Hand-over after the visit to the limb-fitting clinics

The customer runs a group of clinics that lends arms to people who have lost the left arm above the elbow, and keeps those arms in repair. They want a myoelectric arm prosthesis with a five-motor hand, 120 a year, each fitted to its wearer.

**Fit.** The typical limb is about 85 mm long below the armpit and 76 mm across at the top. From the end of the limb to the elbow axis there are 80 mm. Elbow axis to fingertip: at most 430 mm. Knuckles: at most 85 mm across. It must pass a sleeve 110 mm wide. Mass: at most 1.75 kg.

**Work.**
- 2 kg in the hand; the elbow is rated at 7 N m when held.
- 11 N at one fingertip. The hand closes in 1.2 s and keeps its grip if the power fails.
- The elbow sets from 20° to 115° of bend, in steps of 20° or finer. A full mug (0.4 kg) must not drop while it is being set.
- The forearm turns 75° each way about the upper arm. The hand turns at the wrist and comes off.
- The wearer has one other hand for every adjustment.
- People lean on their fingers: 50 N on any digit.
- The arm stays on at a walk with the load in hand, and must not fall if its main hold on the limb fails.
- A day is 12 hours and 400 grips, on 7.4 V.

**Given parts.** Two muscle electrodes, 27 by 18 by 10 mm, and the four-pole coaxial wrist connector with a 12 mm body that the clinics stock.

**Surroundings.** Worn under clothes, indoors and out, and kept out of water.

**Repair.** A clinic technician with hand tools should change a finger in half an hour.

We are a precision workshop for small batches. We have no laminating room, and only a few fitters.

**Design reasoning**

**1. What loads the arm**

The load sits 300 mm from the elbow, so 2 kg gives 2 × 9.81 × 0.30 = 5.9 N m with the forearm level. Forearm and hand add about 1.9 N m by my mass budget. The elbow therefore sees 7.8 N m, more than its rating of 7, and I size the lock for 7.8. At a walk, arm and load pull 3.55 kg × 9.81 × 1.3 = 45 N on the limb.

**2. An elbow without a motor**

Lifting 7.8 N m at 60°/s takes 8 W at the joint. I put such a drive at 300 g or more, and the mass limit leaves about 200 g. A joint held by friction alone would load the limb with nearly 8 N m at every setting. So a pin locks the elbow and a lighter brake steadies it.

- **Lock.** A hardened 4.5 mm pin enters one of nine holes, 15° apart, on a 20 mm radius in the aluminium forearm beam. The force is 7.8 / 0.020 = 390 N. A 2.8 mm track joins the holes so that the pin's neck can pass, which leaves two shoulders of 0.85 × 6 mm: 38 MPa, low for 7075.
- **One hand.** Pushed in 10 mm, the pin parks on a ball plunger. The same hand then sets the forearm, and a tap on the pin's head lets the spring lock it.
- **Brake.** Five disc springs press with 930 N on a keyed plate, which clamps the beam between two washers of brake lining. With a friction of 0.25 this holds 930 × 0.25 × (0.011 + 0.012) = 5.3 N m, against 3.1 N m for forearm, hand and mug. Acetal washers, with a friction of 0.15, would hold 3.2 N m when new and 2.95 after 0.1 mm of wear, and a hot drink could scald. If the lining grips harder than 0.25, the pivot nut is slackened until the brake slips at 5.3 N m, to spare the limb. The plate floats in the fork's outer ear, so the clamp force does not bend the fork.
- **Beam.** It is 16 mm deep and 6 mm thick: 6 × 7800 / (6 × 16²) = 30 MPa. Loaded sideways it sees 6 × 7800 / (16 × 6²) = 81 MPa, far below the yield of 7075.

**3. Eighty millimetres between limb and elbow**

The fork is screwed to a stud plate, and a disc spring clamps this to a shallow turntable over an acetal ring. The liner's floor ends up 71 mm above the elbow axis. At 2,000 N and a friction of 0.15 the turntable slips at 2000 × 0.15 × (0.024 + 0.006) = 9 N m, as the disc spring slides under its nut on the inner edge. With the upper arm level and the forearm out sideways it must hold 7.8 N m; at 1,280 N it would slip at 5.8. A pin stops it at 90° each way, which protects the leads in the hollow stud.

**4. Staying on the limb**

A harness alone would carry every load on the shoulder. I use suction: a liner with a silicone lip at its brim. Printed PA12 can leak, so the liner needs a sealing coat, not yet specified. The lip's free bore is 67 mm, so 45 N draws about 13 kPa. Two flats in the liner resist turning. A 25 mm strap through two shoulder wings is to carry the arm if the suction is lost.

**5. Fingers driven from the palm**

A motor with gearbox, encoder and shaft is 37 mm long and the first finger segment only 35 mm, so the motors lie in the palm. A tendon would need power or a brake to keep a grip. A 4 × 1 mm lead screw locks itself, given enough friction.

- **Force.** At its current limit the motor gives 0.074 N m. At 36% efficiency the screw pulls 0.074 × 2π / 0.001 × 0.36 = 170 N. The thrust bearing is rated at 640 N.
- **Speed.** The nut travels 11.3 mm at 12.3 mm/s: 0.92 s without load.
- **Bend.** A crossed link bends the outer segment with the first, so one motor closes both joints.
- **Leaning.** On a straight finger the link eyes butt on noses of the housing and the outer segment butts on the first. The push bypasses the screw. At the knuckle, 50 N × 73 mm / 8 mm is 230 N on each of two noses. Slots in the drive links let a blow fold the finger.

**6. A thumb that swings and closes**

The thumb swings by hand between two places 70° apart, held by a 4 mm hardened pin. Its motor sits inside it and drives a hardened worm on a bronze sector of a 24-tooth wheel: 0.139 × 24 × 0.37 = 1.2 N m, or 16 N at the tip. The worm also locks itself.

**7. A wrist for one hand**

Six balls hold the hand's coupling, and a sprung collar keeps them in. The collar must be pressed, turned 20° and drawn back, so a knock does not free the hand; it then parks open. Two ball plungers click into twelve dimples and hold roughly 1 N m. The coaxial connector lets the wrist turn without end.

**8. Power and leads**

Five motors at 1.33 A and the electronics draw 6.8 A, behind a 7 A fuse and a 7 A wrist connector. The day needs 12 h × 0.085 A = 1.0 Ah, plus 400 grips at about 1.5 mAh = 0.6 Ah. A 2 Ah pack of two cells covers it when new. Electrode leads run through the stud, round the elbow in a sleeve and along the beam.

**Making it, at 120 a year**

- Sockets, covers, forearm and hand shells: PA12 printed from powder. Each socket follows its wearer, and no laminating is needed. Arm walls are 3 to 4 mm, hand walls 1.6 to 1.7 mm.
- Fork, beam, chassis, housings and first segments: milled 7075, with radii in the pockets for the cutter.
- Pivot, coupling, screws and bushes: turned. Lock pin and wrist collar are hardened, and ground where they run.
- Drive and coupling links: laser-cut from hard 301 sheet, then drilled or reamed.
- Fingertips, brim seal and palm pad: moulded.
- Motors, bearings, brake linings, plungers, electrodes, pack and most screws and pins: bought.

**Putting it together**

1. Fit electrodes, valve and seal to the liner.
2. Join fork and stud plate; add beam, pivot and brake; then lock, turntable and outer socket. With the lock pin parked and the beam square to the upper arm, a spring balance in the beam's last hole sets both nuts: the brake slips at 65 N, the turntable at 112 N.
3. Slide this over the liner, fit three screws, and close the elbow covers.
4. Build the wrist into the forearm, slide the forearm over the beam and fit two M4 screws. Add board, pack and hatch.
5. Build each finger with its motor as a module and fix it to the chassis with two screws. Add wrist plate, thumb bracket, board, palm cover, thumb and back shell.
6. Latch on the hand, drive in the collar's pin and thread the strap.

**Check against the brief**

- Limb: width met, 76 mm inside the brim; length missed. Above the liner's floor the socket's low edge stands 87 mm and the seal's lip 97, against 85 to the armpit, so liner and socket must become 12 mm shorter there.
- Limb end to elbow: met, 71 mm.
- Elbow to fingertip: met, 391 mm. Knuckles: met, 74 mm. Sleeve: met, 97 mm over the strap loops, with the hand taken off.
- Mass: 1.55 kg by estimate, to be weighed.
- Elbow 7 N m: met by the lock, sized at 7.8.
- 2 kg in the hand: met with the turntable newly tightened, but missed in one attitude once its ring has worn by about 0.04 mm. With the upper arm level and the forearm out sideways, it holds 9 N m against 7.8 at first. Wear of 0.1 mm takes some 700 N of the spring's 2,000, which leaves 1300 × 0.15 × 0.030 = 5.9 N m. At each service the clinic therefore draws out the liner, locks the elbow at 85° and tightens the nut until the turntable slips at 30 N, pulled sideways in the palm; how fast the ring wears is to be tested. If it loses 0.04 mm between services, it needs a softer spring. At 9 N m it is over half stiffer to turn than at 5.8. The limb bears that twist at every turn, which wearers must try.
- 11 N at a fingertip: missed when the finger is straight. There the torque is 1.04 N m, and the coupled joint makes the effective lever 127 mm: 8 N. I expect about 12 N at 19° of bend, to be tested. Gearing down for 11 N would slow the closing to 0.92 × 11 / 8.2 = 1.23 s, so I ask the clinics whether 8 N will do on a straight finger.
- Closing in 1.2 s: met without load. Grip without power: not shown. Screw and worm hold only with a friction above about 0.08, and greased steel on bronze can come near that, so both are to be tested under load and shaking.
- Elbow settings: met, 10° to 130° in steps of 15°. Mug: met by calculation, and to be tested; the brake holds 5.3 N m against 3.1, and wear of 0.1 mm is estimated to cost 8%, which leaves 930 × 0.92 × 0.25 × 0.023 = 4.9 N m. The lining makes the elbow stiffer to set than acetal would.
- Forearm turn: met, 90° each way. Wrist turn and release: met.
- One-handed use: to be tried with wearers.
- 50 N on any digit: missed on a bent finger. At 19° of bend such a push puts about 700 N on the screw's thrust bearing, which is rated at 640 N. Just short of straight it is 50 × 0.127 / 1.04 × 170 = 1,040 N, so each finger needs a bearing rated above that, and with it a wider housing and seat in the chassis. How these fit has to be worked out, as neighbouring housings stand only 3 mm apart at the rear. The model below doesn't have them yet, which holds up its release. The straight finger and the thumb are to be tested. A push on the thumb's tip puts about 380 N on the worm's teeth, three times a grip. On a single bronze tooth that is 380 / (5 × 0.8 × 0.34) = 280 MPa, near yield, so the wheel must be wider unless two teeth prove to share it.
- Staying on: the suction is to be tested on wearers; the strap is rated at 500 N, but can slide off the shoulder. It needs a chest strap, which isn't in the model yet.
- 12 hours and 400 grips on 7.4 V: 1.6 of 2 Ah by estimate, to be tested. Aged to 80%, the pack has nothing to spare, so it must be larger or be replaced by then.
- Given electrodes and connector: met.
- Finger change in half an hour: to be timed. The module has two screws, but the palm cover comes off only after the thumb's pressed axle.
- Few fitters: the hours per arm aren't known yet.

Two more weak spots stay open: the joints have no seals against dust and water, and need wipers or a cover for outdoors; and the fuse has only 0.2 A in hand, which has to be checked against its curve when warm.

design.py (build123d, millimetres) builds the pieces and their assembly, and ends with product, the parts list, where each made piece names the folder of its shop programs. Its other words: bodies: what moves as one, the first standing still; joins: how the copies of a body hold; joints: a tree, each at 0 in the pose drawn; after: joints that move first; flexible: thin and springy; stops: copies that meet at the end of a range; loops: pins that close a linkage; couples: gears, screws, belts and cables; followers: pushed along until they touch; springs: their two ends; order: each copy with the way it comes from, and how far; show: about six seconds of the product at work; stands: false if it is held, hung or bolted down; mounted: what a wall, door or bench holds; carries: the load of its use; yearly: how many are made in a year; spec: the ratings, loads, sizes and flows of such a product; turn: leaves its place by turning; drives: what moves each axis; tools: tool points with their payload; harnesses: wires and cables with their ends, holds and runs, cut to length. Part 1 of 4:

FILE: design.py
"""Left myoelectric arm prosthesis: socket, friction turntable, locking elbow, forearm, quick-release wrist and a five-motor hand."""

import math
from bisect import bisect
from collections import namedtuple
from functools import cache
from itertools import accumulate

from build123d import *


PX, NX, PY, NY, PZ, NZ = (1, 0, 0), (-1, 0, 0), (0, 1, 0), (0, -1, 0), (0, 0, 1), (0, 0, -1)
CUT = Mode.SUBTRACT
PRESS, SEAT = 0.02, 0.006  # interference of a pressed pin, and of a ball bearing on its k5 shaft
BOND = 0.02  # play of a pin that slides in, or of a seat that is set with retaining compound
DRIVER_SLOT, END_PLAY = 1, 0.05  # a retainer is screwed in until its shaft has so much play
PITCH = {1.6: 0.35, 2: 0.4, 2.5: 0.45, 3: 0.5, 4: 0.7, 5: 0.8, 6: 1}  # ISO 261 coarse threads
CAP_HEADS = {1.6: (3, 1.5), 2: (3.8, 1.5), 2.5: (4.5, 2), 3: (5.5, 2.5), 4: (7, 3)}  # ISO 4762: head, key
Bore = namedtuple("Bore", "at along d depth kind blind sink pitch", defaults=("drill", False, 0, 0))  # kind: drill, flat, ream, bore or tap
Retainer = namedtuple("Retainer", "d pitch bore length seat", defaults=(None,))  # a threaded bronze bush; seat: diameter and depth of a recess for a bearing


def polar(r, angle):
    return r * math.cos(math.radians(angle)), r * math.sin(math.radians(angle))


ELBOW_HEIGHT = 42.7
ELBOW_FLEXION, ELBOW_LEAST, ELBOW_MOST, ELBOW_STEP = 100, 10, 130, 15
SUPINATION = 16
KNUCKLE_FLEXION = (19, 22, 36, 56)  # index, middle, ring, little
THUMB_SWING, THUMB_OPENING = 20, 62
KNUCKLE_TRAVEL, SWING_TRAVEL, THUMB_TRAVEL, TURNTABLE_TRAVEL = 90, 70, 63, 90

# Upper arm: z runs up from the elbow axis, +y toward the body
SOCKET_WALL, LINER_WALL = 4, 3
SOCKET = [(38.5, 46), (38.8, 58), (41, 76), (44, 105), (45.5, 140), (46.5, 190), (47, 215)]  # radius, height
LINER = [(28, 92), (31.5, 112), (34.5, 128), (38.2, 142), (40.7, 153), (41.7, 166)]
LINER_TIP, BRIM_Z, BRIM_EDGE = 68, 158, 1.5
BRIM = [(60, BRIM_Z), (27, BRIM_Z, 14), (14, 208, 14), (-26, 208, 14), (-60, 184)]  # y, z: low in the armpit, with a wing before and one behind the shoulder
STRAP_SLOT, STRAP_SLOT_AT = (27, 4), (-6, 196)  # for 25 mm harness webbing
STRAP, STRAP_EYE, STRAP_ARCH_Z = (25, 1.4), (38, 47, STRAP_SLOT_AT[1] + STRAP_SLOT[1] / 2, 210), 217  # width, thickness; the loop round a wing: x0, x1, z0, z1
LINER_WAIST = (27, 118, 50)  # two flats that grip the limb beside the bone: y, z, radius
SEAL_SEAT, SEAL_BEAD, SEAL_R, SEAL_H = (39.9, 6), (0.6, 2), 42.4, 6
SEAL_LIP, SEAL_GROOVE = (33.5, 10, 1.2), (37.2, 38.7, 2)  # lip: radius, height, thickness; groove behind it: radii, floor
VALVE_ANGLE, VALVE_Z, VALVE_SEAT_R, VALVE_D, VALVE_L, VALVE_BOSS = 60, 90, 34, 10, 7, 15
SOCKET_SCREW_Z, SOCKET_SCREW_ANGLES, SOCKET_SEAT_R, LINER_BOSS_R = 132, (30, 150, 270), 44.2, 40
ELECTRODE, ELECTRODE_Z, ELECTRODE_R, ELECTRODE_LEAN = (27, 18, 9), 106, 27.2, 8
LEG_D, LEG_L, LEG_Z, ELECTRODE_CORNER, SKIRT, SKIRT_SQUEEZE = 3, 6, 5, 3, (2, 1, 3.3), 0.5  # skirt: width, from, to
BAND_D, BAND_Z, BAND_H = 80, 37, 9
SPIGOT_D, SPIGOT_H, TABLE_FLOOR = 70, 11, 4  # adult lamination spigot
STUD_D, STUD_BORE, STUD_TOP, STUD_PLATE_D, STUD_PLATE_Z, STUD_PLATE_T = 12, 7, 59, 56, 32, 4
STUD_RELIEF = (STUD_D / 2 - 0.75, BAND_Z + TABLE_FLOOR - 0.8, BAND_Z + TABLE_FLOOR + 1.2)  # radius, from, to
FRICTION_ID, FRICTION_T, TABLE_STOP_R, TABLE_STOP_D, TABLE_TRACK = 40, 1, 16.5, 6, 6.2
DISC_SPRING = (25, 12.2, 1.5, 1.78)  # DIN 2093 A25: outside, inside, thickness, height at 2000 N
SPRING_SEAT = (26, 12.3, 0.5)  # hard washer under the disc spring

# Elbow
BALL_R, NECK_R, COVER_WALL, BALL_GAP = 39.5, 37.5, 3, 0.7
CREASE = (-56.5, 24, 22)  # hollow at the front of the elbow: x, z, radius
BEAM_T, BEAM_L, BEAM_TOP, WHEEL_R = 6, 88, -9, 25
FORK_W, FORK_L, EAR_R, FORK_ROOF, WIRE_WAY = 20, 58, 16.5, 26, 7
ELBOW_STOP, STOP_PLAY = (12.5, 17), 0.08  # the beam's two lugs meet the fork's roof so far from the axis, just past the last locked places
PIVOT_D, PIVOT_BUSH_D, THRUST_D, THRUST_T, PIN_HEAD = 8, 10, 30, 1, 2
FORK_GAP = (-BEAM_T / 2 - THRUST_T - 0.3, BEAM_T / 2 + THRUST_T)  # from, to: the outer ear stands clear of its thrust washer
BRAKE_D, BRAKE_T, BRAKE_RELIEF = 26, 5.5, (18, 0.3)  # the plate that floats in the outer ear; it and the inner ear are hollow in the middle: diameter, depth
BRAKE_KEY, BRAKE_KEY_R, BRAKE_CUP = (3, 8), 8, (13, 5, 2.7)  # cup: diameter, length, depth of its hollow
BRAKE_DISC, BRAKE_DISCS = (16, 8.2, 0.9, 1), 5
BRAKE_Z = (FORK_W + BEAM_T) / 2 + THRUST_T  # along the pivot, from under its head
BRAKE_CUP_Z = BRAKE_Z + BRAKE_T + BRAKE_DISCS * BRAKE_DISC[3]
PIVOT_SHANK = BRAKE_CUP_Z + 1.7  # it guides all the discs, slack or tight
PIVOT_THREAD = (6, PIVOT_SHANK + 2, PIVOT_SHANK + 12.5)  # diameter, from, to
LOCK_R, LOCK_ANGLE, LOCK_D, LOCK_NECK, LOCK_SLOT, LOCK_TRAVEL = 20, 120, 4.5, 2.5, 2.8, 10
LOCK_BOSS, LOCK_HEAD, LOCK_LEAD_IN = (7, 4.8), (7, 15.5), 0.4  # diameter, length
LOCK_AT = polar(LOCK_R, 270 - LOCK_ANGLE)
BUTTON_AT, BUTTON_W, BUTTON_CORNER, BUTTON_TURN, BUTTON_R = (-15.5, 8), 17, 3, 55, 39.8
BUTTON_BACK, BUTTON_POCKET, DISH_R, DISH_DEPTH = FORK_W / 2 + LOCK_TRAVEL, 5.5, 60, 0.8
BUTTON_GROOVES, GROOVE_PITCH, GROOVE_L, GROOVE_W, GROOVE_DEPTH = 5, 2.6, 11, 1, 0.3
LOCK_PIN_L = FORK_W / 2 + BUTTON_BACK + BUTTON_POCKET
LOCK_NECK_SPAN, LOCK_THREAD = ((FORK_W + BEAM_T) / 2 + 2.5, (FORK_W + BEAM_T) / 2 + LOCK_TRAVEL + 0.3), (LOCK_PIN_L + 1.5, LOCK_PIN_L + 4.2)
PARK_Y, PARK_ANGLE, LOCK_EAR_R, PARK_PLUNGER = (FORK_GAP[0] - FORK_W / 2) / 2, 200, 7, (4, 9, 2.5, 0.8)  # plunger: thread, length, ball, stroke
PARK_GROOVE = (1.5, FORK_W / 2 - PARK_Y + LOCK_TRAVEL - 1, FORK_W / 2 - PARK_Y + LOCK_TRAVEL + 1)  # radius, from, to
LOCK_SPRING = (8.6, 0.6, BUTTON_BACK + BUTTON_POCKET - FORK_W / 2)  # outside, wire, fitted length
COVER_SCREWS, COVER_SCREW_SEAT = [(s * 24.5, 23) for s in (1, -1)], 15
BEAM_SCREWS, BEAM_SCREW_SEAT = [(60, -17), (80, -17)], 7.5
LEAD_GRIP, GRIP_Y, GRIP_Z = (5.6, 2.4, 4), 6, (FORK_ROOF + 1 + STUD_PLATE_Z) / 2  # squeezed between fork and stud plate
BEAM_TIE = (22, -19)

# Forearm: x runs from the elbow axis to the wrist, +y away from the body
FOREARM_L, FOREARM_END, FOREARM_WALL = 230, 216.8, 3
RIM_X, RIM_SLOPE = 28, 0.72  # the slanted rim that rides on the elbow's ball
FOREARM = [(-6, -36, 36, -43, 16, 2), (10, -36, 36, -42, 17, 2), (28, -36, 36, -41, 19, 2), (50, -36, 36, -40, 24, 2), (70, -35, 35, -41, 27, 2.1),
           (95, -34, 34, -41, 29, 2.1), (120, -33, 33, -40, 29, 2.1), (145, -31, 31, -37, 28, 2.1), (173, -28, 28, -33, 25, 2), (198, -25, 25, -27, 24, 2),
           (208, -24, 24, -24, 24, 2), (240, -24, 24, -24, 24, 2)]
HATCH = [(94, 21), (164, 21), (186, 15)]  # x, half width
HATCH_GAP = 0.3
HATCH_SCREWS = [(100, -40.3, -36), (180, -30.5, -26)]  # x, head, seat
BATTERY, BATTERY_X, BATTERY_Z, CRADLE_WALL, CRADLE_SCREWS, CRADLE_SEAT = (52, 34, 20), 133, -20, 1.6, (119, 147), -27
POWER_BOARD, POWER_BOARD_X, POWER_BOARD_Z, POWER_BOARD_HOLES = (56, 26, 1.6), 133, 18, (-12, 12)
PLUG_PEGS, PEG_D = [(-24.8, -9.3), (-24.8, -4.3), (24.8, -1.8), (24.8, -9.3)], 1.7  # of the two Nano-Fit headers
SWITCH_X, SWITCH_Z, SWITCH_SEAT, SWITCH_PANEL, SWITCH_D, SWITCH_L = 174, -3, 25, 4, 16, 13

# Wrist: z runs toward the hand from the middle of the bright ring
RING_D, RING_T = 46, 2
PLATE_D, PLATE_TOP, PLATE_BORE = 41.2, 5, 9
COLLAR_D, COLLAR_L, COLLAR_TRAVEL = 52, 14, 4.8
COLLAR_GROOVE = (COLLAR_D / 2 - 0.4, -11.2, -9.7)  # it parts the grip into two rings: radius, from, to
COUPLING_D, COUPLING_END, CAGE_D, SHANK_D, SHANK_TOP, SHANK_END, RING_FLOOR = 34, -16, 40, 44, -25, -35, -28.2
LOCK_BALL_D, LOCK_BALL_R, LOCK_BALL_Z, LOCK_BALLS, BALL_TRACK_R = 4, 18, -7.2, 6, 2.05
BALL_MOUTH, BALL_SEAT = 3.7, 2.75  # each ball's hole ends in a lip that keeps it when the hand is off
GATE_Z, GATE_TURN, GATE_LIFT, GATE_W, GATE_FLOOR, GATE_PIN, GATE_PIN_R = -6.6, 20, 1, 2.5, 18.2, (2, 6), 18.8  # the collar's bayonet gate
GATE_PARK = 4.3  # turned back at the end of its travel, the collar stays so far drawn back, clear of the balls
BOND_GROOVES, BOND_GROOVE = (-33, -29), (0.6, 2)  # key the resin round the lamination ring: depth, width
STOP_RING_Z, STOP_RING_T, COLLAR_LAND = -4.4, 1.2, 4
STOP_RING_GROOVE = (CAGE_D / 2 - 0.7, STOP_RING_Z, STOP_RING_Z + STOP_RING_T + 0.05)  # radius, from, to
COLLAR_SPRING = (43.6, 1.5, STOP_RING_Z - COLLAR_LAND - SHANK_TOP)  # outside, wire, fitted length
INDEX_R, INDEX_HOLES, COUPLING_SCREW_R = 14.7, 12, 9.8
COAX_D, COAX_PIN, COAX_PIN_L, COAX_END, COAX_TOP = 12, 5, 11, -33, 5  # four-pole coaxial wrist plug
COAX_NOSE, COAX_NOSE_D, COAX_FLANGE = (0, 7.3), 2.4, 1.5  # keeps plug and socket from turning
PLUNGER_D, PLUNGER_L, PLUNGER_BALL, PLUNGER_STROKE, DIMPLE_D = 5, 12, 3, 0.9, 2.6

# Hand: x runs toward the fingers, +y toward the little finger, +z out of the back
KNUCKLES_AT = [(86, -26.5, -6), (87, -8.2, -1.5), (86, 10.6, 3), (84, 29.4, 7.5)]  # x, y, splay
HAND_WALL, SEAM_X, SEAM_GAP, VALLEY = 1.7, -13, 0.2, 4.2
HAND = [(1.1, -22.7, 22.7, -22.7, 22.7, (2, 2), 0), (6, -23.5, 24.5, -25, 22.7, (2, 2.1), 0), (14, -26, 28, -27, 22, (2.1, 2.6), 0), (23, -29, 32, -28, 21.5, (2.2, 3.1), 0),
        (36, -32, 34, -26, 20, (2.4, 3.4), 0), (48, -33, 36, -21, 18, (2.7, 4.2), 0), (60, -34, 37, -18, 15.5, (3.2, 5.4), 0), (75, -34.2, 37, -17, 12, (4, 5.4), 0)]
RIDGES_FROM, RIDGES_FULL, RIDGE_SPAN = 34, 73, 0.75  # the four ridges that run into the knuckles
SHELL_SCREWS = [(66, -16, 8.2), (63, 18, 8.2), (11.8, -20, 8.2)]  # x, y, seat
PALM_SCREWS = [(66, -16, -1), (63, 18, -1), (11.8, 21, -7.5)]  # x, y, top of the post
PALM_SCREW_SEATS = (-14.2, -14.2, -10.2)
THENAR_AT, THENAR_WAY = (40, -17, -23), (-0.1, -0.6, -0.8)  # the flat that the thumb lies on in the key grip
THUMB_WELL = (-13.6, -12.3)
PALM_PAD, PALM_PAD_AT, PAD_RIBS = (18, 46, 1.5), (61, 1.5, -19), 5
CAP = [(SEAM_X, -8.5, 8.5, -12, 12.4, (2.6, 4), 0), (-6, -8.9, 8.9, -12, 12.6, (2.6, 4), 0), (10.5, -9, 9, -12, 12.4, (2.6, 4), 0)]
CAP_DOME, CAP_SKIRT, CAP_SCREW_X, CAP_SCREW_SEAT = 9.5, -4, -11.2, 9.2
CHASSIS_TOP, CHASSIS_UNDER, FOOT_Z, FOOT_X, BAR_X, CHASSIS_END, CHASSIS_FINGER = 5.5, -1, -7.5, 14.6, 42, -8.5, 10
RAILS, SEAT_X = [(-16, -10), (11, 17)], -40
BOARD_CORNER, BOARD_HOLE = 2, 2.4
FOOT_SCREW_Z = (-4.5, 2.6)
HAND_BOARD, HAND_BOARD_AT = (33, 44, 1), (43.5, 0.5, 7)
HAND_BOARD_HOLES, BOARD_REST_X = [(45.5, -18.5), (45.5, 19.5)], 30
SUPPLY_HOLES, SUPPLY_RELIEF = [(48.5, 6.5 - 3 * k) for k in range(4)], (4, 0.8)  # the wrist's wires in the board, and the groove under them: width, depth
HAND_BOARD_SCREWS = [(x - HAND_BOARD_AT[0], y - HAND_BOARD_AT[1]) for x, y in HAND_BOARD_HOLES]

# Finger: x runs along the straight finger from the knuckle axis
FIRST_L, FINGER_W, FINGER_R, FINGER_EDGE = 35, 15, 6.2, 2
CHANNEL_W, BRIDGE, BRIDGE_T, WINDOW_W, WAIST_W, FORK_END_W = 9.4, (11, 26.5), 1.2, 6.6, 8.2, 10.4
CHANNEL = [(-10, CHANNEL_W), (13.5, CHANNEL_W), (17.5, WAIST_W), (23.5, WAIST_W), (27.8, FORK_END_W), (50, FORK_END_W)]  # x, width
KNUCKLE_PIN, BUSH_D, MIDDLE_PIN, LINK_PIN, ANCHOR_PIN = 3, 4.5, 2.5, 2, 2
CRANK_AT, CRANK_LOBE, CRANK_PIN = polar(8, -45), 3.2, (LINK_PIN + PRESS, 14.6)
STOP_SEAT_R, STOP_NOSE = 2.6, (8.4, -4.1, 0.9)  # the straight finger's link eyes butt under a nose on each ear of the housing: x, z, radius
STOP_SHOULDER = 2.5  # above this height the straight outer segment butts on the first one's square end
GROUND_AT, ROCKER_AT = polar(5.6, 45), polar(5, -40)  # ends of the coupling link, from the knuckle and from the middle joint
COUPLER_Y, COUPLER_T, COUPLER_EYE, COUPLER_W = 1.2, 1.5, 2.3, 3
ANCHOR_AT, SPRING_Y, SPRING_D, SPRING_WIRE, SLEEVE_D = (26.5, 0.3), -0.8, 3.7, 0.5, 3
ANCHOR_L, ANCHOR_NECK = 8.2, (0.55, FINGER_W / 2 + SPRING_Y - 0.35, FINGER_W / 2 + SPRING_Y + 0.35)  # the neck keeps the spring's hook: radius, from, to
SPRING_FREE, SPRING_COILS, SPRING_TENSION = 23.8, 38, 1.9  # close wound, with so many N wound in: it pulls 2.4 to 5.8 N, 885 MPa in the hooks
EAR_GAP, EAR_W, SPRING_ROOM = (-2.8, 2.8), 9.2, (12.5, 3.2, 0.5)  # a hollow under the bridge: x, width, depth
DRIVE_LINK_L, DRIVE_LINK_T, DRIVE_LINK_R, FOLD_SLOT = 17.5, 1, 2.2, 11.3
SCREW_Z, SCREW_D, SCREW_LEAD, SCREW_RELIEF_R, HUB_D, SCREW_COLLAR, SCREW_TIP_D = -7, 4, 1, 1.35, 5, (7.5, 1.2), 2.5  # collar: diameter, length
NUT, NUT_SETBACK, TRUNNION_D = (5, 7, 7.7), 0.5, 2.5  # its middle lies so far behind its trunnions
POST = (-9.65, -7.3, 6.6, -10.3)  # it bears the screw's tip and stalls the nut just after the finger has met its stop: from, to, width, underside
HOUSING_W, HOUSING_TOP, HOUSING_BOTTOM, HOUSING_REAR, HOUSING_FRONT, ROOF, CHANNEL_END, WALL_END = 12.6, 2.5, -13.2, -36, -10.6, -3.1, -26.4, -12.5
SCREW_BEARING, BEARING_X, HOUSING_SCREWS = (4, 9, 4), -31.4, (-16, -22.5)  # F4-9M thrust ball bearing
FINGER_RETAINER = Retainer(d=10, pitch=1, bore=HUB_D, length=3.2)
OUTER = [(3, -7.3, 7.3, -6.2, 6.2, (6, 3.5)), (10, -7.4, 7.4, -6.6, 6.4, (4, 3)), (16, -7.2, 7.2, -7, 6, 2.6), (23, -7, 7, -8.6, 4.6, 2.5)]
TONGUE_W, TONGUE_R, ROCKER_LOBE, TIP_AT, TIP_BEND = 10, 4.7, 2.8, (19.5, -1.2), 20
TIP = [(0, -7, 7, -6.2, 6.2, 2.5), (8, -6.8, 6.8, -6.1, 5.6, 2.4), (21, -6.2, 6.2, -5.6, 4.4, 2.3)]
TIP_DOME, TIP_RUBBER, TANG, TIP_SCREW_X, TIP_SCREW_SEAT = 8, 1.5, (7.5, 6, 5), -4, -4.2
TIP_KEY = Bore((8, -6, 0), PY, 3, 12)  # the rubber runs through the core here
FINGER_PAD, FINGER_PAD_X = (11, 11, 1), 19.5
MOTOR_W, MOTOR_H, GEARBOX_L, CAN_L, MOTOR_L, MOTOR_SHAFT, MOTOR_FLAT, MOTOR_BOSS, MOTOR_SCREWS = 12, 10, 9, 15, 32, 3, 2.5, 4, 9  # N20 gearmotor
MOTOR_PLATE_T, PLATE_SCREWS, MOTOR_SHAFT_L, MOTOR_SCREW_HEAD, ENCODER_Z = 1.5, (3.5, 7), 5, 3, 26.5
SHAFT_SOCKET, SHAFT_PLAY, HUB_GAP = 3.6, 0.04, 0.3  # a motor's D shaft floats in its socket and passes torque only: depth, play a side, and the hub's gap to the motor plate
KNUCKLE_BUSH = (BUSH_D + 0.03, KNUCKLE_PIN + 0.05, (FINGER_W - CHANNEL_W) / 2)  # outside, inside, length
POST_BUSH = (4.03, SCREW_TIP_D, 2.3)
LINK_SLEEVE = (SLEEVE_D, LINK_PIN + 0.05, (COUPLER_Y - EAR_GAP[0] - SPRING_WIRE) / 2 - 0.1)  # one on each side of the spring's hook
LINK_SPACER = (3, LINK_PIN + 0.1, NUT[1])

# Thumb
SWING_AT, BRACKET_TILT, THUMB_X, THUMB_PIVOT = (-16, -26), 35, 26, (3.8, 15.3)  # pivot: x, z from the middle of the carrier's barrel
BRACKET_T, BRACKET_BEAM, BRACKET_LEG, BRACKET_SCREWS, LUGS = 8, (6.5, 17), (12.8, 27), (16, 23.5), [(11, 17), (38, 43)]
SWING_AXLE, BARREL_R, BARREL_L, HALL_X, HALL_L = (4, 30), 4.8, 18, -5.8, 12
SWING_LIFT, SWING_POCKET = LUGS[1][0] - THUMB_X - BARREL_L / 2, (6.2, 4.5)  # the slide that frees the swing, and its spring's pocket
SWING_SPRING = (5.8, 0.6, SWING_POCKET[1] + SWING_LIFT)  # outside, wire, fitted length
FLANGE_R, FLANGE_T, FLANGE_TRACK, FLANGE_EDGE = 12, 4.5, 1.5, 0.8  # the carrier's flange has two holes for the lock pin, and between them a track whose ends stop the swing
FLANGE_X = BARREL_L / 2 - FLANGE_T
DOG, DOG_R, DOG_TIP, NOTCH_X = (4, 10), 8.5, THUMB_X + FLANGE_X + FLANGE_TRACK + SWING_LIFT - 0.35, THUMB_X + FLANGE_X - 0.2  # the lock pin, and the bracket's face that it stands in
CARRIER_W, CARRIER_EAR, WHEEL_FLOOR, WHEEL_KEY, WHEEL_KEY_R, WHEEL_KEY_PLAY = 8.4, BARREL_L / 2 - THUMB_PIVOT[0], 6.7, 2.5, 5.5, 0.2
MODULE, WHEEL_TEETH, SECTOR_TEETH, WHEEL_W, WHEEL_HUB_R, WORM_D, WORM_SPAN, BACKLASH, ROOT_R = 0.8, 24, 6, 5, 4.5, 9.2, 4.6, 0.1, 0.5  # the wheel is only a sector of one with 24 teeth
THROAT_R, THROAT_LEAD = 7.5, 4.5  # the helix of each gap in the wheel: its flanks hug the worm's within 0.015 across the face
WORM_Z, WORM_LEAD, TOOTH_ANGLE = (MODULE * WHEEL_TEETH + WORM_D) / 2, math.pi * MODULE, 360 / WHEEL_TEETH
WHEEL_TURN = 90 + THUMB_OPENING - 4.25 * TOOTH_ANGLE  # of the sector's first gap on the carrier
WORM_HUB, WORM_THRUST, WORM_THRUST_X, WORM_BUSH = 6.8, (5, 10, 4), 5.4, (8.03, 5.05, 2.1)  # an F5-10M thrust ball bearing at each end; bush: outside, inside, length
WORM_RETAINER = Retainer(d=12, pitch=0.75, bore=WORM_BUSH[1], length=3.7, seat=(WORM_THRUST[1] + 2 * BOND, 1))
FRAME_W, FRAME_X, FRAME_EYE, FRAME_STEP, FRAME_ROOF, FRAME_WEB, FRAME_WINDOW, THUMB_SCREWS = 14, (-12.2, 11.6), 4.5, 7.2, 11, 9.2, 7.8, [(6.6, 1.3), (-4.5, 8.2)]
WORM_TAIL, WORM_NOSE = FRAME_X[0] + HUB_GAP, FRAME_X[1] - HUB_GAP
SADDLES = [(-10, -6, 17.7, 28), (5, 9, 17.7, 28), (7.5, 11, -9, 1)]  # ribs by which the thumb's shells bear on the frame: x0, x1, z0, z1
THUMB = [(-16, -12, 12, -0.8, 23.2, 2.4, 10.2), (-2, -13, 13, -6.3, 23.2, 2.4, 9.2), (12, -12.5, 12.5, -4.8, 23.2, 2.5, 10.2), (26, -11, 11, -0.8, 22.8, 2.7, 11.2),
         (41.5, -9.7, 9.7, 2.7, 22.6, 2.8, 12.7), (55.5, -6.6, 6.6, 6.6, 18.1, 2.5, 12.3)]
THUMB_TIP_AT, THUMB_TIP_BEND = (53.5, 12.3), 12
LEAD_NOTCH = (3.5, 5)  # the motor's lead leaves the shell beside the frame: width, top
THUMB_WALL, THUMB_HEEL, THUMB_NOSE, THUMB_SCREW_SEAT, COVER_TONGUE = 1.6, 6, 45.6, 8.7, (49, -5, 10.2, 14.7)

# Circlip DIN 471 12 x 1
EXTERNAL_CIRCLIP_T = 1  # ring thickness
EXTERNAL_CIRCLIP_LUG = 3.3  # height of the lugs, across the ring
EXTERNAL_CIRCLIP_B = 1.8  # ring's width opposite the gap
EXTERNAL_CIRCLIP_HOLE = 1.7  # plier holes
EXTERNAL_CIRCLIP_WIDE = 3.4  # width of a lug, along the ring
EXTERNAL_CIRCLIP_GROOVE = 11.5  # groove diameter
EXTERNAL_CIRCLIP_GAP = 3.3  # gap between the lugs, fitted

# Holes
HUB_L, SCREW_NECK, SCREW_END, SCREW_TIP = BEARING_X - HOUSING_REAR - HUB_GAP, 5.5, POST[0] - BEARING_X - 0.25, POST[1] - BEARING_X - 0.1  # along the lead screw, from its bearing
HOUSING_HOLES = [Bore((0, EAR_W / 2, 0), NY, KNUCKLE_PIN + BOND, EAR_W, "ream"), Bore((GROUND_AT[0], EAR_W / 2, GROUND_AT[1]), NY, LINK_PIN + BOND, EAR_W, "ream"),
                 *[Bore((x, 0, HOUSING_TOP), NZ, 2.5, HOUSING_TOP - ROOF, "tap") for x in HOUSING_SCREWS],
                 Bore((HOUSING_REAR, 0, SCREW_Z), PX, 7, CHANNEL_END - HOUSING_REAR), Bore((HOUSING_REAR, 0, SCREW_Z), PX, SCREW_BEARING[1] + BOND, BEARING_X + SCREW_BEARING[2] - HOUSING_REAR, "bore", True, 10.4),
                 *[Bore((HOUSING_REAR, s * PLATE_SCREWS[0], SCREW_Z + PLATE_SCREWS[1]), PX, 1.6, 4.2, "tap", True) for s in (1, -1)]]
HOUSING_THREAD = Bore((HOUSING_REAR, 0, SCREW_Z), PX, FINGER_RETAINER.d, 5, "tap", pitch=FINGER_RETAINER.pitch)
POST_HOLE = Bore((POST[0], 0, SCREW_Z), PX, round(POST_BUSH[0]), POST[1] - POST[0], "ream")
MOTOR_PLATE_HOLES = [Bore((x, y, MOTOR_PLATE_T), NZ, d, MOTOR_PLATE_T, sink=sink) for x, y, d, sink in
                     [(0, 0, MOTOR_BOSS + 0.1, 0), *[(s * MOTOR_SCREWS / 2, 0, 1.8, MOTOR_SCREW_HEAD + 0.1) for s in (1, -1)], *[(s * PLATE_SCREWS[0], PLATE_SCREWS[1], 1.8, 0) for s in (1, -1)]]]
NUT_HOLES = [Bore((NUT[0] / 2 - NUT_SETBACK, 0, 0), NX, SCREW_D, NUT[0], "tap", pitch=SCREW_LEAD)]
DRIVE_LINK_HOLES = [Bore((DRIVE_LINK_L, 0, DRIVE_LINK_T), NZ, CRANK_PIN[0] + 0.03, DRIVE_LINK_T)]
COUPLER_L = math.hypot(FIRST_L + ROCKER_AT[0] - GROUND_AT[0], ROCKER_AT[1] - GROUND_AT[1])
COUPLER_HOLES = [Bore((x, 0, COUPLER_T), NZ, LINK_PIN + 0.03, COUPLER_T, "ream") for x in (0, COUPLER_L)]
FIRST_HOLES = [Bore((x, -FINGER_W / 2, z), PY, d, depth, "ream") for (x, z), d, depth in
               [((0, 0), BUSH_D, FINGER_W), (CRANK_AT, LINK_PIN, FINGER_W), ((FIRST_L, 0), MIDDLE_PIN - PRESS, FINGER_W)]]
FIRST_HOLES += [Bore((ANCHOR_AT[0], -FINGER_W / 2, ANCHOR_AT[1]), PY, ANCHOR_PIN + 0.05, (FINGER_W - WAIST_W) / 2)]
OUTER_HOLES = [Bore((0, TONGUE_W / 2, 0), NY, MIDDLE_PIN + 0.03, TONGUE_W, "ream"), Bore((ROCKER_AT[0], TONGUE_W / 2, ROCKER_AT[1]), NY, LINK_PIN, TONGUE_W, "ream")]
BRACKET_HOLES = [Bore((LUGS[1][1], 0, 0), NX, SWING_AXLE[0] - PRESS, LUGS[1][1] - LUGS[0][0], "ream"), *[Bore((PLATE_TOP, y, 0), PX, 3, 5, "tap", True) for y in BRACKET_SCREWS],
                 Bore((LUGS[1][1], DOG_R, 0), NX, DOG[0] + 0.2, LUGS[1][1] - LUGS[1][0]), Bore((NOTCH_X, DOG_R, 0), NX, DOG[0] - PRESS, NOTCH_X - DOG_TIP + DOG[1], "ream", True),
                 Bore((THUMB_X + HALL_X, BRACKET_BEAM[1], 0), NY, 4.1, BRACKET_BEAM[1] - BRACKET_BEAM[0])]
LOCK_ANGLES = (-90 - SWING_TRAVEL / 2, -90 + SWING_TRAVEL / 2)  # opposed, lateral
WHEEL_KEY_AT = (THUMB_PIVOT[0], THUMB_PIVOT[1] - WHEEL_KEY_R)
CARRIER_HOLES = [Bore((-BARREL_L / 2, 0, 0), PX, SWING_AXLE[0] + 0.03, BARREL_L, "ream"), *[Bore((FLANGE_X, *polar(DOG_R, a)), PX, DOG[0] + 0.03, FLANGE_T, "ream") for a in LOCK_ANGLES],
                 *[Bore((x, CARRIER_W / 2, z), NY, d - PRESS, CARRIER_W, "ream") for (x, z), d in ((THUMB_PIVOT, KNUCKLE_PIN), (WHEEL_KEY_AT, WHEEL_KEY))]]
SPRING_POCKET = Bore((BARREL_L / 2, 0, 0), NX, *SWING_POCKET, "flat", True)
MAGNET_SEAT = Bore((HALL_X, *polar(BARREL_R, LOCK_ANGLES[0])), (0, *polar(-1, LOCK_ANGLES[0])), 3.05, 1.3, "drill", True)
WHEEL_BORE = Bore((0, 0, WHEEL_W / 2), NZ, KNUCKLE_PIN + BOND, WHEEL_W, "ream")
WHEEL_KEY_SLOT = [polar(WHEEL_KEY_R + s * WHEEL_KEY_PLAY, -90 - WHEEL_TURN) for s in (-1, 1)]
FRAME_HOLES = [Bore((0, FRAME_W / 2, 0), NY, KNUCKLE_PIN + 0.03, FRAME_W, "ream"), Bore((FRAME_X[0], 0, WORM_Z), PX, round(WORM_BUSH[0]), FRAME_X[1] - FRAME_X[0], "ream"),
               *[Bore((FRAME_X[1], s * PLATE_SCREWS[0], WORM_Z - PLATE_SCREWS[1]), NX, 1.6, 5.5, "tap") for s in (1, -1)],
               *[Bore((x, s * FRAME_W / 2, z), (0, -s, 0), 1.6, (FRAME_W - CARRIER_W) / 2, "tap") for x, z in THUMB_SCREWS for s in (1, -1)]]
FRAME_THREAD = Bore((FRAME_X[0], 0, WORM_Z), PX, WORM_RETAINER.d, 5, "tap", pitch=WORM_RETAINER.pitch)
WORM_ROOM = Bore(FRAME_THREAD.at, PX, WORM_RETAINER.d - WORM_RETAINER.pitch, WORM_THRUST_X - FRAME_X[0], "bore", True, WORM_RETAINER.d + 0.3)
WORM_SEAT = Bore((WORM_THRUST_X, 0, WORM_Z), PX, WORM_THRUST[1] + BOND, WORM_THRUST[2], "bore", True, 10.6)
FOOT_SCREWS = [(sum(rail) / 2, z) for rail in RAILS for z in FOOT_SCREW_Z]
LEG_SCREWS = [tuple(a + b for a, b in zip(SWING_AT, polar(y, BRACKET_TILT))) for y in BRACKET_SCREWS]
COUPLING_SCREWS = [polar(COUPLING_SCREW_R, a) for a in range(45, 360, 90)]
PLUNGERS_AT = [polar(INDEX_R, a) for a in (0, 180)]
WRIST_PLATE_HOLES = [*[Bore((*p, -RING_T / 2), PZ, 3.2, PLATE_TOP + RING_T / 2, sink=6.9) for p in FOOT_SCREWS + LEG_SCREWS],
                     *[Bore((*p, -RING_T / 2), PZ, 2.5, PLATE_TOP + RING_T / 2, "tap") for p in COUPLING_SCREWS]]
COUPLING_SEAT = -6
COUPLING_HOLES = [*[Bore((*p, COUPLING_END), PZ, 2.7, -RING_T / 2 - COUPLING_END) for p in COUPLING_SCREWS],
                  *[Bore((*p, COUPLING_END), PZ, 4.8, COUPLING_SEAT - COUPLING_END, "flat", True) for p in COUPLING_SCREWS],
                  *[Bore((*polar(INDEX_R, k * 360 / INDEX_HOLES), COUPLING_END), PZ, DIMPLE_D, 0.8, "drill", True) for k in range(INDEX_HOLES)]]
SOCKET_NOTCH, PLUG_NOTCH = [Bore((*COAX_NOSE, z), NZ, COAX_NOSE_D + 0.2, COAX_FLANGE + 0.1, "drill", True) for z in (-RING_T / 2, RING_FLOOR + PLUNGER_L)]
LOCK_BALL_ANGLES = [30 + k * 360 / LOCK_BALLS for k in range(LOCK_BALLS)]
LAMINATION_HOLES = [PLUG_NOTCH, *[Bore((*p, RING_FLOOR), PZ, PLUNGER_D, PLUNGER_L, "tap") for p in PLUNGERS_AT],
                    *[Bore((*polar(CAGE_D / 2, a), LOCK_BALL_Z), (*polar(-1, a), 0), d, depth, "drill", blind) for a in LOCK_BALL_ANGLES
                      for d, depth, blind in ((BALL_MOUTH, LOCK_BALL_D, False), (LOCK_BALL_D + 0.1, BALL_SEAT, True))]]
GATE = [(CAGE_D / 2, s * round(polar(GATE_PIN_R + 0.6, GATE_TURN / 2)[1], 1), GATE_Z - back)
        for s, back in ((-1, 0), (-1, GATE_LIFT), (1, GATE_LIFT), (1, 0), (1, COLLAR_TRAVEL), (-1, COLLAR_TRAVEL), (-1, GATE_PARK))]
GATE_HOLE = Bore((*polar(COLLAR_D / 2, -GATE_TURN / 2), GATE_Z), (*polar(-1, -GATE_TURN / 2), 0), GATE_PIN[0], (COLLAR_D - CAGE_D) / 2 + 0.1)
FORK_SCREWS = [(x, y) for x in (-11, 11) for y in (-7, 7)]
STUD_HOLES = [*[Bore((*p, STUD_PLATE_Z + STUD_PLATE_T), NZ, 3.2, STUD_PLATE_T, sink=6.9) for p in FORK_SCREWS], Bore((TABLE_STOP_R, 0, STUD_PLATE_Z + STUD_PLATE_T), NZ, TABLE_STOP_D - PRESS, STUD_PLATE_T, "ream")]
FORK_HOLES = [Bore((0, -FORK_W / 2, 0), PY, PIVOT_D, FORK_W, "ream"), Bore((LOCK_AT[0], -FORK_W / 2 - LOCK_BOSS[1], LOCK_AT[1]), PY, LOCK_D, FORK_W + LOCK_BOSS[1], "ream", sink=LOCK_D + 0.4),
              *[Bore((x, -FORK_W / 2, z), PY, 3.2, FORK_W) for x, z in COVER_SCREWS], *[Bore((*p, STUD_PLATE_Z), NZ, 3, 7, "tap", True) for p in FORK_SCREWS]]
BRAKE_SEAT = Bore((0, -FORK_W / 2, 0), PY, BRAKE_D, FORK_W / 2, "bore", True, BRAKE_D + 0.8)
BRAKE_KEYWAY = [(0, BRAKE_KEY_R), (0, BRAKE_KEY_R + BRAKE_KEY[1] + 0.2)]
BRAKE_KEY_HOLE = Bore((0, BRAKE_D / 2, BRAKE_T / 2), NY, BRAKE_KEY[0] - PRESS, BRAKE_D / 2 - BRAKE_KEY_R, "ream", True)
PARK_WAY = Vector(NX).rotate(Axis.Y, -PARK_ANGLE)
PARK_HOLE = Bore(tuple(Vector(LOCK_AT[0], PARK_Y, LOCK_AT[1]) - PARK_WAY * LOCK_EAR_R), tuple(PARK_WAY), PARK_PLUNGER[0], LOCK_EAR_R - 1.5, "tap")
LOCK_PLACES = [polar(LOCK_R, LOCK_ANGLE - a) for a in range(ELBOW_LEAST, ELBOW_MOST + 1, ELBOW_STEP)]
BEAM_HOLES = [Bore((0, BEAM_T / 2, 0), NY, PIVOT_BUSH_D - PRESS, BEAM_T, "ream", sink=10.6), *[Bore((x, BEAM_T / 2, z), NY, LOCK_D, BEAM_T, "ream") for x, z in LOCK_PLACES],
              *[Bore((x, BEAM_T / 2, z), NY, 4, BEAM_T, "tap") for x, z in BEAM_SCREWS], Bore((BEAM_TIE[0], BEAM_T / 2, BEAM_TIE[1]), NY, 3.4, BEAM_T)]
BUTTON_HOLES = [Bore((LOCK_AT[0], -BUTTON_BACK, LOCK_AT[1]), NY, LOCK_SPRING[0] + 0.4, BUTTON_POCKET, "flat", True), Bore((LOCK_AT[0], -BUTTON_BACK - BUTTON_POCKET, LOCK_AT[1]), NY, 3, 5, "tap", True)]

# Supply, the limit of each motor's bridge, and the hand's draw with all five at their limit
VOLTS, MOTOR_AMPS, HAND_AMPS = 7.4, 1.33, 6.8

# Nets on the plugs, from pin 1 on
WRIST_PINS, HALL_PINS, BATTERY_PINS, BUTTON_PINS = ["VM", "GND", "OPEN", "CLOSE"], ["+3V3", "HALL", "GND"], ["BAT", "NTC", "GND"], ["ON", "GND", "CHARGE", "LAMP"]


def motor_pins(n):
    return [f"M{n}A", "GND", f"ENC{n}A", f"ENC{n}B", "+3V3", f"M{n}B"]


def electrode_pins(signal):
    return ["VE", signal, "GND"]


# Linkages and frames
def flexed(point, angle):
    """A point (x, z) of a segment that is bent toward the palm by angle."""
    c, s = polar(1, angle)
    return point[0] * c + point[1] * s, point[1] * c - point[0] * s


def middle_flexion(knuckle):
    """The angle that the crossed link gives the middle joint."""
    x, z = flexed(GROUND_AT, -knuckle)
    far, arm = math.hypot(x - FIRST_L, z), math.hypot(*ROCKER_AT)
    toward = math.atan2(z, x - FIRST_L) + math.acos((far**2 + arm**2 - COUPLER_L**2) / (2 * far * arm))
    return math.degrees(math.atan2(ROCKER_AT[1], ROCKER_AT[0]) - toward) + 360


def nut_x(knuckle):
    x, z = flexed(CRANK_AT, knuckle)
    return x - math.sqrt(DRIVE_LINK_L**2 - (z - SCREW_Z) ** 2)


def facing(at, z_dir, x_dir=None):
    return Plane(origin=Vector(*at), x_dir=x_dir, z_dir=Vector(*z_dir)).location


def spanning(a, b, y):
    """The place of a flat link from a to b, both (x, z), that lies on the thumb's side of y."""
    return facing((a[0], y, a[1]), NY, (b[0] - a[0], 0, b[1] - a[1]))


def spot(frame, *point):
    return [round(v, 4) for v in (frame * Pos(*point)).position]


def way(frame, direction):
    return list((frame * Pos(*direction)).position - frame.position)


AT_ELBOW = Pos(0, 0, ELBOW_HEIGHT)
AT_FOREARM = AT_ELBOW * Rot(0, ELBOW_FLEXION - 90, 0) * Rot(0, 0, 180)
AT_HAND = AT_FOREARM * Pos(FOREARM_L, 0, 0) * Rot(-90 - SUPINATION, 0, 0)
AT_WRIST = AT_HAND * facing((0, 0, 0), PX, PY)
RAYS = [Pos(x, y, 0) * Rot(0, 0, splay) for x, y, splay in KNUCKLES_AT]
BRACKET_PLACE = Pos(0, *SWING_AT) * Rot(BRACKET_TILT, 0, 0)
TIP_PLACE = Pos(TIP_AT[0], 0, TIP_AT[1]) * Rot(0, TIP_BEND, 0)
THUMB_TIP_PLACE = Pos(THUMB_TIP_AT[0], 0, THUMB_TIP_AT[1]) * Rot(0, THUMB_TIP_BEND, 0)
ELECTRODE_PLACES = [Rot(0, 0, a) * Pos(ELECTRODE_R, 0, ELECTRODE_Z) * Rot(0, 90 + ELECTRODE_LEAN, 0) for a in (0, 180)]  # triceps, biceps
VALVE_PLACE = Rot(0, 0, VALVE_ANGLE) * facing((VALVE_SEAT_R, 0, VALVE_Z), PX)
CHASSIS_HOLES = [*[Bore(spot(ray, x, 0, CHASSIS_TOP), NZ, 2.7, CHASSIS_TOP - HOUSING_TOP, sink=5.8) for ray in RAYS for x in HOUSING_SCREWS],
                 *[Bore(spot(ray, CAP_SCREW_X, 0, CHASSIS_TOP), NZ, 1.6, CHASSIS_TOP - HOUSING_TOP, "tap") for ray in RAYS],
                 *[Bore((x, y, CHASSIS_TOP), NZ, 1.6, CHASSIS_TOP - CHASSIS_UNDER, "tap") for x, y, _ in SHELL_SCREWS[:2]],
                 Bore((*SHELL_SCREWS[2][:2], CHASSIS_TOP), NZ, 1.6, 4.5, "tap", True), Bore(PALM_SCREWS[2], PZ, 1.6, 4.5, "tap", True),
                 *[Bore((*p, HAND_BOARD_AT[2]), NZ, 2, 4.6, "tap", True) for p in HAND_BOARD_HOLES],
                 *[Bore((PLATE_TOP, *p), PX, 3, 5.2, "tap", True) for p in FOOT_SCREWS]]


# Sketches and features
def belt(*discs):
    """The face inside a belt that runs anticlockwise round discs (x, y, radius); a negative radius is a hollow, none a sharp corner."""
    discs = [(Vector(d[0], d[1]), d[2] if len(d) > 2 else 0) for d in discs]
    runs = []
    for (a, ra), (b, rb) in zip(discs, discs[1:] + discs[:1]):
        out = (b - a).normalized().rotate(Axis.Z, -math.degrees(math.acos((ra - rb) / (b - a).length)))
        runs.append((a + out * ra, b + out * rb))
    rim = []
    for (p, q), (r, _) in zip(runs, runs[1:] + runs[:1]):
        rim.append(Edge.make_line(p, q))
        if (r - q).length > 1e-6:
            rim.append(Edge.make_tangent_arc(q, q - p, r))
    return Face(Wire(rim))


def outline(*corners):
    """The face inside corners (x, y) or (x, y, fillet radius)."""
    face = Face(Wire.make_polygon([c[:2] for c in corners]))
    for x, y, radius in (c for c in corners if len(c) > 2):
        face = face.fillet_2d(radius, [face.vertices().sort_by_distance((x, y, 0))[0]])
    return face


def across(face, y0, y1, mode=Mode.ADD):
    """Extrudes a side outline (x, z) from y0 to y1."""
    extrude(Plane.XZ.offset(-y0) * face, y1 - y0, dir=PY, mode=mode)


def upright(face, z0, z1, mode=Mode.ADD):
    """Extrudes a plan outline (x, y) from z0 to z1."""
    extrude(Plane.XY.offset(z0) * face, z1 - z0, dir=PZ, mode=mode)


def lengthwise(face, x0, x1, mode=Mode.ADD):
    """Extrudes an end outline (y, z) from x0 to x1."""
    extrude(Plane.YZ.offset(x0) * face, x1 - x0, dir=PX, mode=mode)


def block(x0, x1, y0, y1, z0, z1, mode=Mode.ADD, at=Location()):
    add(at * Solid.make_box(x1 - x0, y1 - y0, z1 - z0, Plane((x0, y0, z0))), mode=mode)


def rod(at, along, d, length, mode=Mode.ADD):
    add(facing(at, along) * Solid.make_cylinder(d / 2, length), mode=mode)


def turned(profile, mode=Mode.ADD):
    """Revolves a profile of (radius, z) about z."""
    revolve(Plane.XZ * outline(*profile), Axis.Z, mode=mode)


def driver_slot(z):
    block(-10, 10, -DRIVER_SLOT / 2, DRIVER_SLOT / 2, z, z + DRIVER_SLOT, CUT)


def shaft_socket(z0, z1):
    """The D-shaped socket for a motor's shaft, its flat toward +y."""
    with BuildSketch(Plane.XY.offset(z0)) as socket:
        Circle(MOTOR_SHAFT / 2 + SHAFT_PLAY)
        with Locations((0, MOTOR_FLAT + SHAFT_PLAY)):
            Rectangle(2 * MOTOR_SHAFT, MOTOR_SHAFT, mode=CUT)
        fillet(socket.vertices().group_by(Axis.Y)[-1], 0.5)
    extrude(socket.sketch, z1 - z0, mode=CUT)


def holes(bores, at=Location()):
    """Cuts holes; a blind thread is drilled three pitches deeper, and a blind drilled hole ends in the drill's point."""
    tools = []
    for b in bores:
        r, end = b.d / 2, b.depth + 0.05 * (not b.blind)
        side = [(b.sink / 2, -0.05), (b.sink / 2, 0), (r, b.sink / 2 - r), (r, end)] if b.sink else [(r, -0.05), (r, end)]
        if b.blind and b.kind == "tap":
            r, end = r - PITCH[b.d] / 2, end + 3 * PITCH[b.d]
            side += [(r, b.depth), (r, end)]
        point = r / math.tan(math.radians(59)) * (b.blind and b.kind in ("drill", "tap"))
        tools.append(at * facing(b.at, b.along) * Solid.revolve(Plane.XZ * outline((0, -0.05), *side, (0, end + point)), 360, Axis.Z))
    add(tools, mode=CUT)

# Sculpted bodies, lofted through rows (x, y0, y1, z0, z1, fullness, height of the widest line)
def spaced(fine, count):
    """count + 1 points at even steps along a finely divided curve."""
    run = [0, *accumulate((b - a).length for a, b in zip(fine, fine[1:]))]
    spots = [(bisect(run, s := run[-1] * k / count) - 1, s) for k in range(1, count)]
    return [fine[0], *(fine[i] + (fine[i + 1] - fine[i]) * ((s - run[i]) / (run[i + 1] - run[i])) for i, s in spots), fine[-1]]


def arch(points, up):
    step = (points[1] - points[0]).length
    return Edge.make_spline(points, [Vector(0, 0, s * up * step) for s in (1, -1)], parameters=list(range(len(points))), scale=False)


def section(x, y0, y1, z0, z1, n, mid, side):
    """The outline at x: a fullness of 2 is an ellipse, 6 nearly square. side -1 gives the lower half only."""
    y, half, arches = (y0 + y1) / 2, (y1 - y0) / 2, []
    for high, power in zip((z1 - mid, z0 - mid), n):
        turns = [polar(1, k * 180 / 400) for k in range(1, 400)]
        fine = [Vector(x, y + half * math.copysign(abs(c) ** (2 / power), c), mid + high * s ** (2 / power)) for c, s in turns]
        arches.append(arch(spaced([Vector(x, y1, mid), *fine, Vector(x, y0, mid)], 16), math.copysign(1, high)))
    return Wire([arches[1], Edge.make_line((x, y0, mid), (x, y1, mid))] if side else arches)


def ridged_section(x, y0, y1, z0, z1, n, mid, side):
    """The upper half of the hand's outline, which goes over into four ridges toward the knuckles."""
    t = min(max((x - RIDGES_FROM) / (RIDGES_FULL - RIDGES_FROM), 0), 1)
    share = t * t * (3 - 2 * t)

    def point(u):
        plain = (1 - abs(u) ** n[0]) ** (1 / n[0])
        ridged = (1 - max((abs(u) - RIDGE_SPAN) / (1 - RIDGE_SPAN), 0) ** 2.6) ** (1 / 2.6)
        valley = (1 - abs((u / RIDGE_SPAN + 1) * 3 % 2 - 1)) ** 2.2 if abs(u) < RIDGE_SPAN else 0
        return Vector(x, (y0 + y1 + u * (y1 - y0)) / 2, mid + (z1 - mid) * (plain + share * (ridged - plain)) - share * VALLEY * valley)

    flanks = [spaced([point(s * (1 - (1 - RIDGE_SPAN) * (k / 200) ** 3)) for k in range(201)], 8) for s in (1, -1)]
    crown = [point(RIDGE_SPAN * (1 - k / 12)) for k in range(1, 24)]
    return Wire([arch(flanks[0] + crown + flanks[1][::-1], 1), Edge.make_line((x, y0, mid), (x, y1, mid))])


def rounded(row, depth, how):
    """Rows that close an end over depth: a "dome", or "flat" with an edge of that radius."""
    x, y0, y1, z0, z1, n, mid = row
    y, out = (y0 + y1) / 2, []
    for f in (0.12, 0.2, 0.3, 0.4, 0.5, 0.6, 0.7, 0.8, 0.87, 0.93, 0.97, 0.99, 1):
        k, edge = (f, 0) if how == "dome" else (1, abs(depth) * (1 - f))
        out.append((x + depth * (1 - math.sqrt(1 - f * f)), y + (y0 - y) * k + edge, y + (y1 - y) * k - edge, mid + (z0 - mid) * k + edge, mid + (z1 - mid) * k - edge, n, mid))
    return out


def even(rows, count=22):
    """Rows at even steps, on curves that pass through the given ones and never overshoot them."""
    flat = [(*r[:5], *(r[5] if isinstance(r[5], tuple) else (r[5], r[5])), r[6]) for r in rows]
    steps = [math.hypot(b[0] - a[0], max(abs(v - u) for u, v in zip(a[1:5], b[1:5]))) for a, b in zip(flat, flat[1:])]
    rates = [[(v - u) / h for u, v in zip(a, b)] for a, b, h in zip(flat, flat[1:], steps)]
    slopes = [rates[0], *([2 * p * q / (p + q) if p * q > 0 else 0 for p, q in zip(a, b)] for a, b in zip(rates, rates[1:])), rates[-1]]
    out = []
    for i in range(count):
        s, k = i * sum(steps) / (count - 1), 0
        while k < len(steps) - 1 and s > steps[k]:
            s, k = s - steps[k], k + 1
        t, h = s / steps[k], steps[k]
        r = [(1 + 2 * t) * (1 - t) ** 2 * a + t * (1 - t) ** 2 * h * p + t * t * (3 - 2 * t) * b + t * t * (t - 1) * h * q for a, b, p, q in zip(flat[k], flat[k + 1], slopes[k], slopes[k + 1])]
        out.append((*r[:5], (r[5], r[6]), r[7]))
    return out


def body(rows, wall=0.0, start=None, end=None, side=0, shape=section):
    """A smooth solid along x. start, end: (depth, how) closes that end. With wall: the room inside, which runs past open ends and past the parting of a half."""
    rows = [(*r[:6], r[6] if len(r) > 6 else (r[3] + r[4]) / 2) for r in rows]
    near = [(rows[max(k - 1, 0)], rows[min(k + 1, len(rows) - 1)]) for k in range(len(rows))]
    rows = [(r[0], *(r[i] + wall * math.hypot(1, (b[i] - a[i]) / (b[0] - a[0])) * (1 if i % 2 else -1) for i in range(1, 5)), *r[5:]) for r, (a, b) in zip(rows, near)]
    for sense, how in ((1, start), (-1, end)):
        first, *rest = rows[::sense]
        first = (first[0] + sense * (wall if how else -0.3 * bool(wall)), *first[1:])
        rows = ((rounded(first, sense * max(how[0] - wall, 1), how[1]) if how else [first]) + rest)[::sense]
    return Solid.make_loft([shape(*r[:6], r[6] - 0.3 * side * bool(wall), side) for r in even(rows)])


# Upper arm
def vase(points, inset=0.0, tip=None):
    """A solid of revolution through (radius, z), flat at the top; with tip it closes in a round end at that height."""
    line = [Vector(r - inset, 0, z) for r, z in points]
    foot, top = Vector(0, 0, tip + inset if tip else line[0].Z), Vector(0, 0, line[-1].Z)
    if tip:
        side = [Edge.make_spline([foot, *line], [Vector(PX), (line[-1] - line[-2]).normalized()], scale=False)]
    else:
        side = [Edge.make_line(foot, line[0]), Edge.make_spline(line)]
    return Solid.revolve(Face(Wire([*side, Edge.make_line(line[-1], top), Edge.make_line(top, foot)])), 360, Axis.Z).rotate(Axis.Z, 90)


def liner_body(inset=0.0):
    y, z, r = LINER_WAIST
    with BuildPart() as cup:
        add(vase(LINER, inset, LINER_TIP).rotate(Axis.Z, -90))
        for s in (1, -1):
            rod((-50, s * (y + r), z), PX, 2 * (r + inset), 100, CUT)
    return cup.part


def electrode_outline(grow=0.0):
    x, y = ELECTRODE[0] / 2 + grow, ELECTRODE[1] / 2 + grow
    return outline(*[(s * x, t * y, ELECTRODE_CORNER + grow) for s, t in ((-1, -1), (1, -1), (1, 1), (-1, 1))])


def make_outer_socket():
    foot = BAND_Z + BAND_H
    with BuildPart() as room:
        add(vase(SOCKET, SOCKET_WALL))
        block(-50, 50, -50, 50, 0, foot + SPIGOT_H, CUT)
        for angle in SOCKET_SCREW_ANGLES:  # pads under the liner's bosses
            block(LINER_BOSS_R, 50, -5, 5, SOCKET_SCREW_Z - 5, SOCKET_SCREW_Z + 5, CUT, Rot(0, 0, angle))
    with BuildPart() as socket:
        add(vase(SOCKET))
        add(room.part, mode=CUT)
        lengthwise(outline(*BRIM, (-60, 230), (60, 230)), -60, 60, CUT)
        fillet([edge for wall in socket.faces().filter_by(GeomType.REVOLUTION) for edge in wall.edges() if edge.bounding_box().min.Z > BRIM_Z - 1], BRIM_EDGE)
        with BuildSketch(Plane.YZ):
            with Locations(STRAP_SLOT_AT):
                SlotOverall(*STRAP_SLOT)
        extrude(amount=60, both=True, mode=CUT)
        rod(spot(VALVE_PLACE, 0, 0, 0), way(VALVE_PLACE, PZ), VALVE_BOSS, 15, CUT)  # a fingertip reaches the valve's button
        rod((0, 0, foot), PZ, SPIGOT_D + 0.4, SPIGOT_H + 1, CUT)
        for angle in SOCKET_SCREW_ANGLES:
            holes([Bore((SOCKET_SEAT_R, 0, SOCKET_SCREW_Z), NX, 3.4, 5)], Rot(0, 0, angle))
            rod((*polar(SOCKET_SEAT_R, angle), SOCKET_SCREW_Z), (*polar(1, angle), 0), 6.4, 3, CUT)
    return socket.part


def make_inner_socket():
    (long, wide, high), rim = ELECTRODE, SKIRT[0] + 1.5
    with BuildPart() as liner:
        add(liner_body())
        for place in ELECTRODE_PLACES:  # frames that hold the electrodes by their legs
            block(-long / 2 - rim, long / 2 + rim, -wide / 2 - rim, wide / 2 + rim, -4, 4, at=place)
            block(-long / 2 - LEG_L - 1.5, long / 2 + LEG_L + 1.5, -4, 4, -4, LEG_Z + 3, at=place)
        for angle in SOCKET_SCREW_ANGLES:
            rod((*polar(LINER_BOSS_R, angle), SOCKET_SCREW_Z), (*polar(-1, angle), 0), 9, 13)
        rod(spot(VALVE_PLACE, 0, 0, 0), way(VALVE_PLACE, NZ), VALVE_BOSS, 12)
        add(liner_body(LINER_WALL), mode=CUT)
        turned([(0, BRIM_Z), *seal_seat(), (50, BRIM_Z - SEAL_SEAT[1]), (50, 200), (0, 200)], CUT)
        holes([Bore((0, 0, 0), NZ, VALVE_D + 0.2, VALVE_L + 0.3, "flat", True)], VALVE_PLACE)
        holes([Bore((0, 0, 0), NZ, 4, 15)], VALVE_PLACE)
        for place in ELECTRODE_PLACES:
            extrude(place * electrode_outline(SKIRT[0] - SKIRT_SQUEEZE), high, both=True, mode=CUT)
            holes([Bore((-long / 2 - LEG_L - 0.2, 0, LEG_Z), PX, LEG_D, long + 2 * LEG_L + 0.4)], place)
            block(-long / 2 - LEG_L - 0.25, long / 2 + LEG_L + 0.25, -1.1, 1.1, LEG_Z, high, CUT, place)
        for angle in SOCKET_SCREW_ANGLES:
            rod((*polar(LINER_BOSS_R, angle), SOCKET_SCREW_Z), (*polar(-1, angle), 0), 4, 4.6, CUT)
    return liner.part


def seal_seat():
    (r, deep), (bead, high) = SEAL_SEAT, SEAL_BEAD
    return [(r, BRIM_Z), (r, BRIM_Z - deep + high), (r - bead, BRIM_Z - deep + high), (r - bead, BRIM_Z - deep)]


def make_brim_seal():  # the outer socket squeezes it onto the liner; its lip points out of the socket, so the outside air presses it on the skin the harder the arm is pulled
    (lip, rise, thick), (root, back, floor) = SEAL_LIP, SEAL_GROOVE
    with BuildPart() as seal:
        turned([*seal_seat(), (SEAL_R, BRIM_Z - SEAL_SEAT[1]), (SEAL_R, BRIM_Z + SEAL_H, 1.5), (back, BRIM_Z + SEAL_H, 1.5), (back, BRIM_Z + floor, 0.6), (root, BRIM_Z + floor, 0.6),
                (lip + thick, BRIM_Z + rise, 0.4), (lip, BRIM_Z + rise, 0.4), (root - 1, BRIM_Z, 0.6)])
    return seal.part
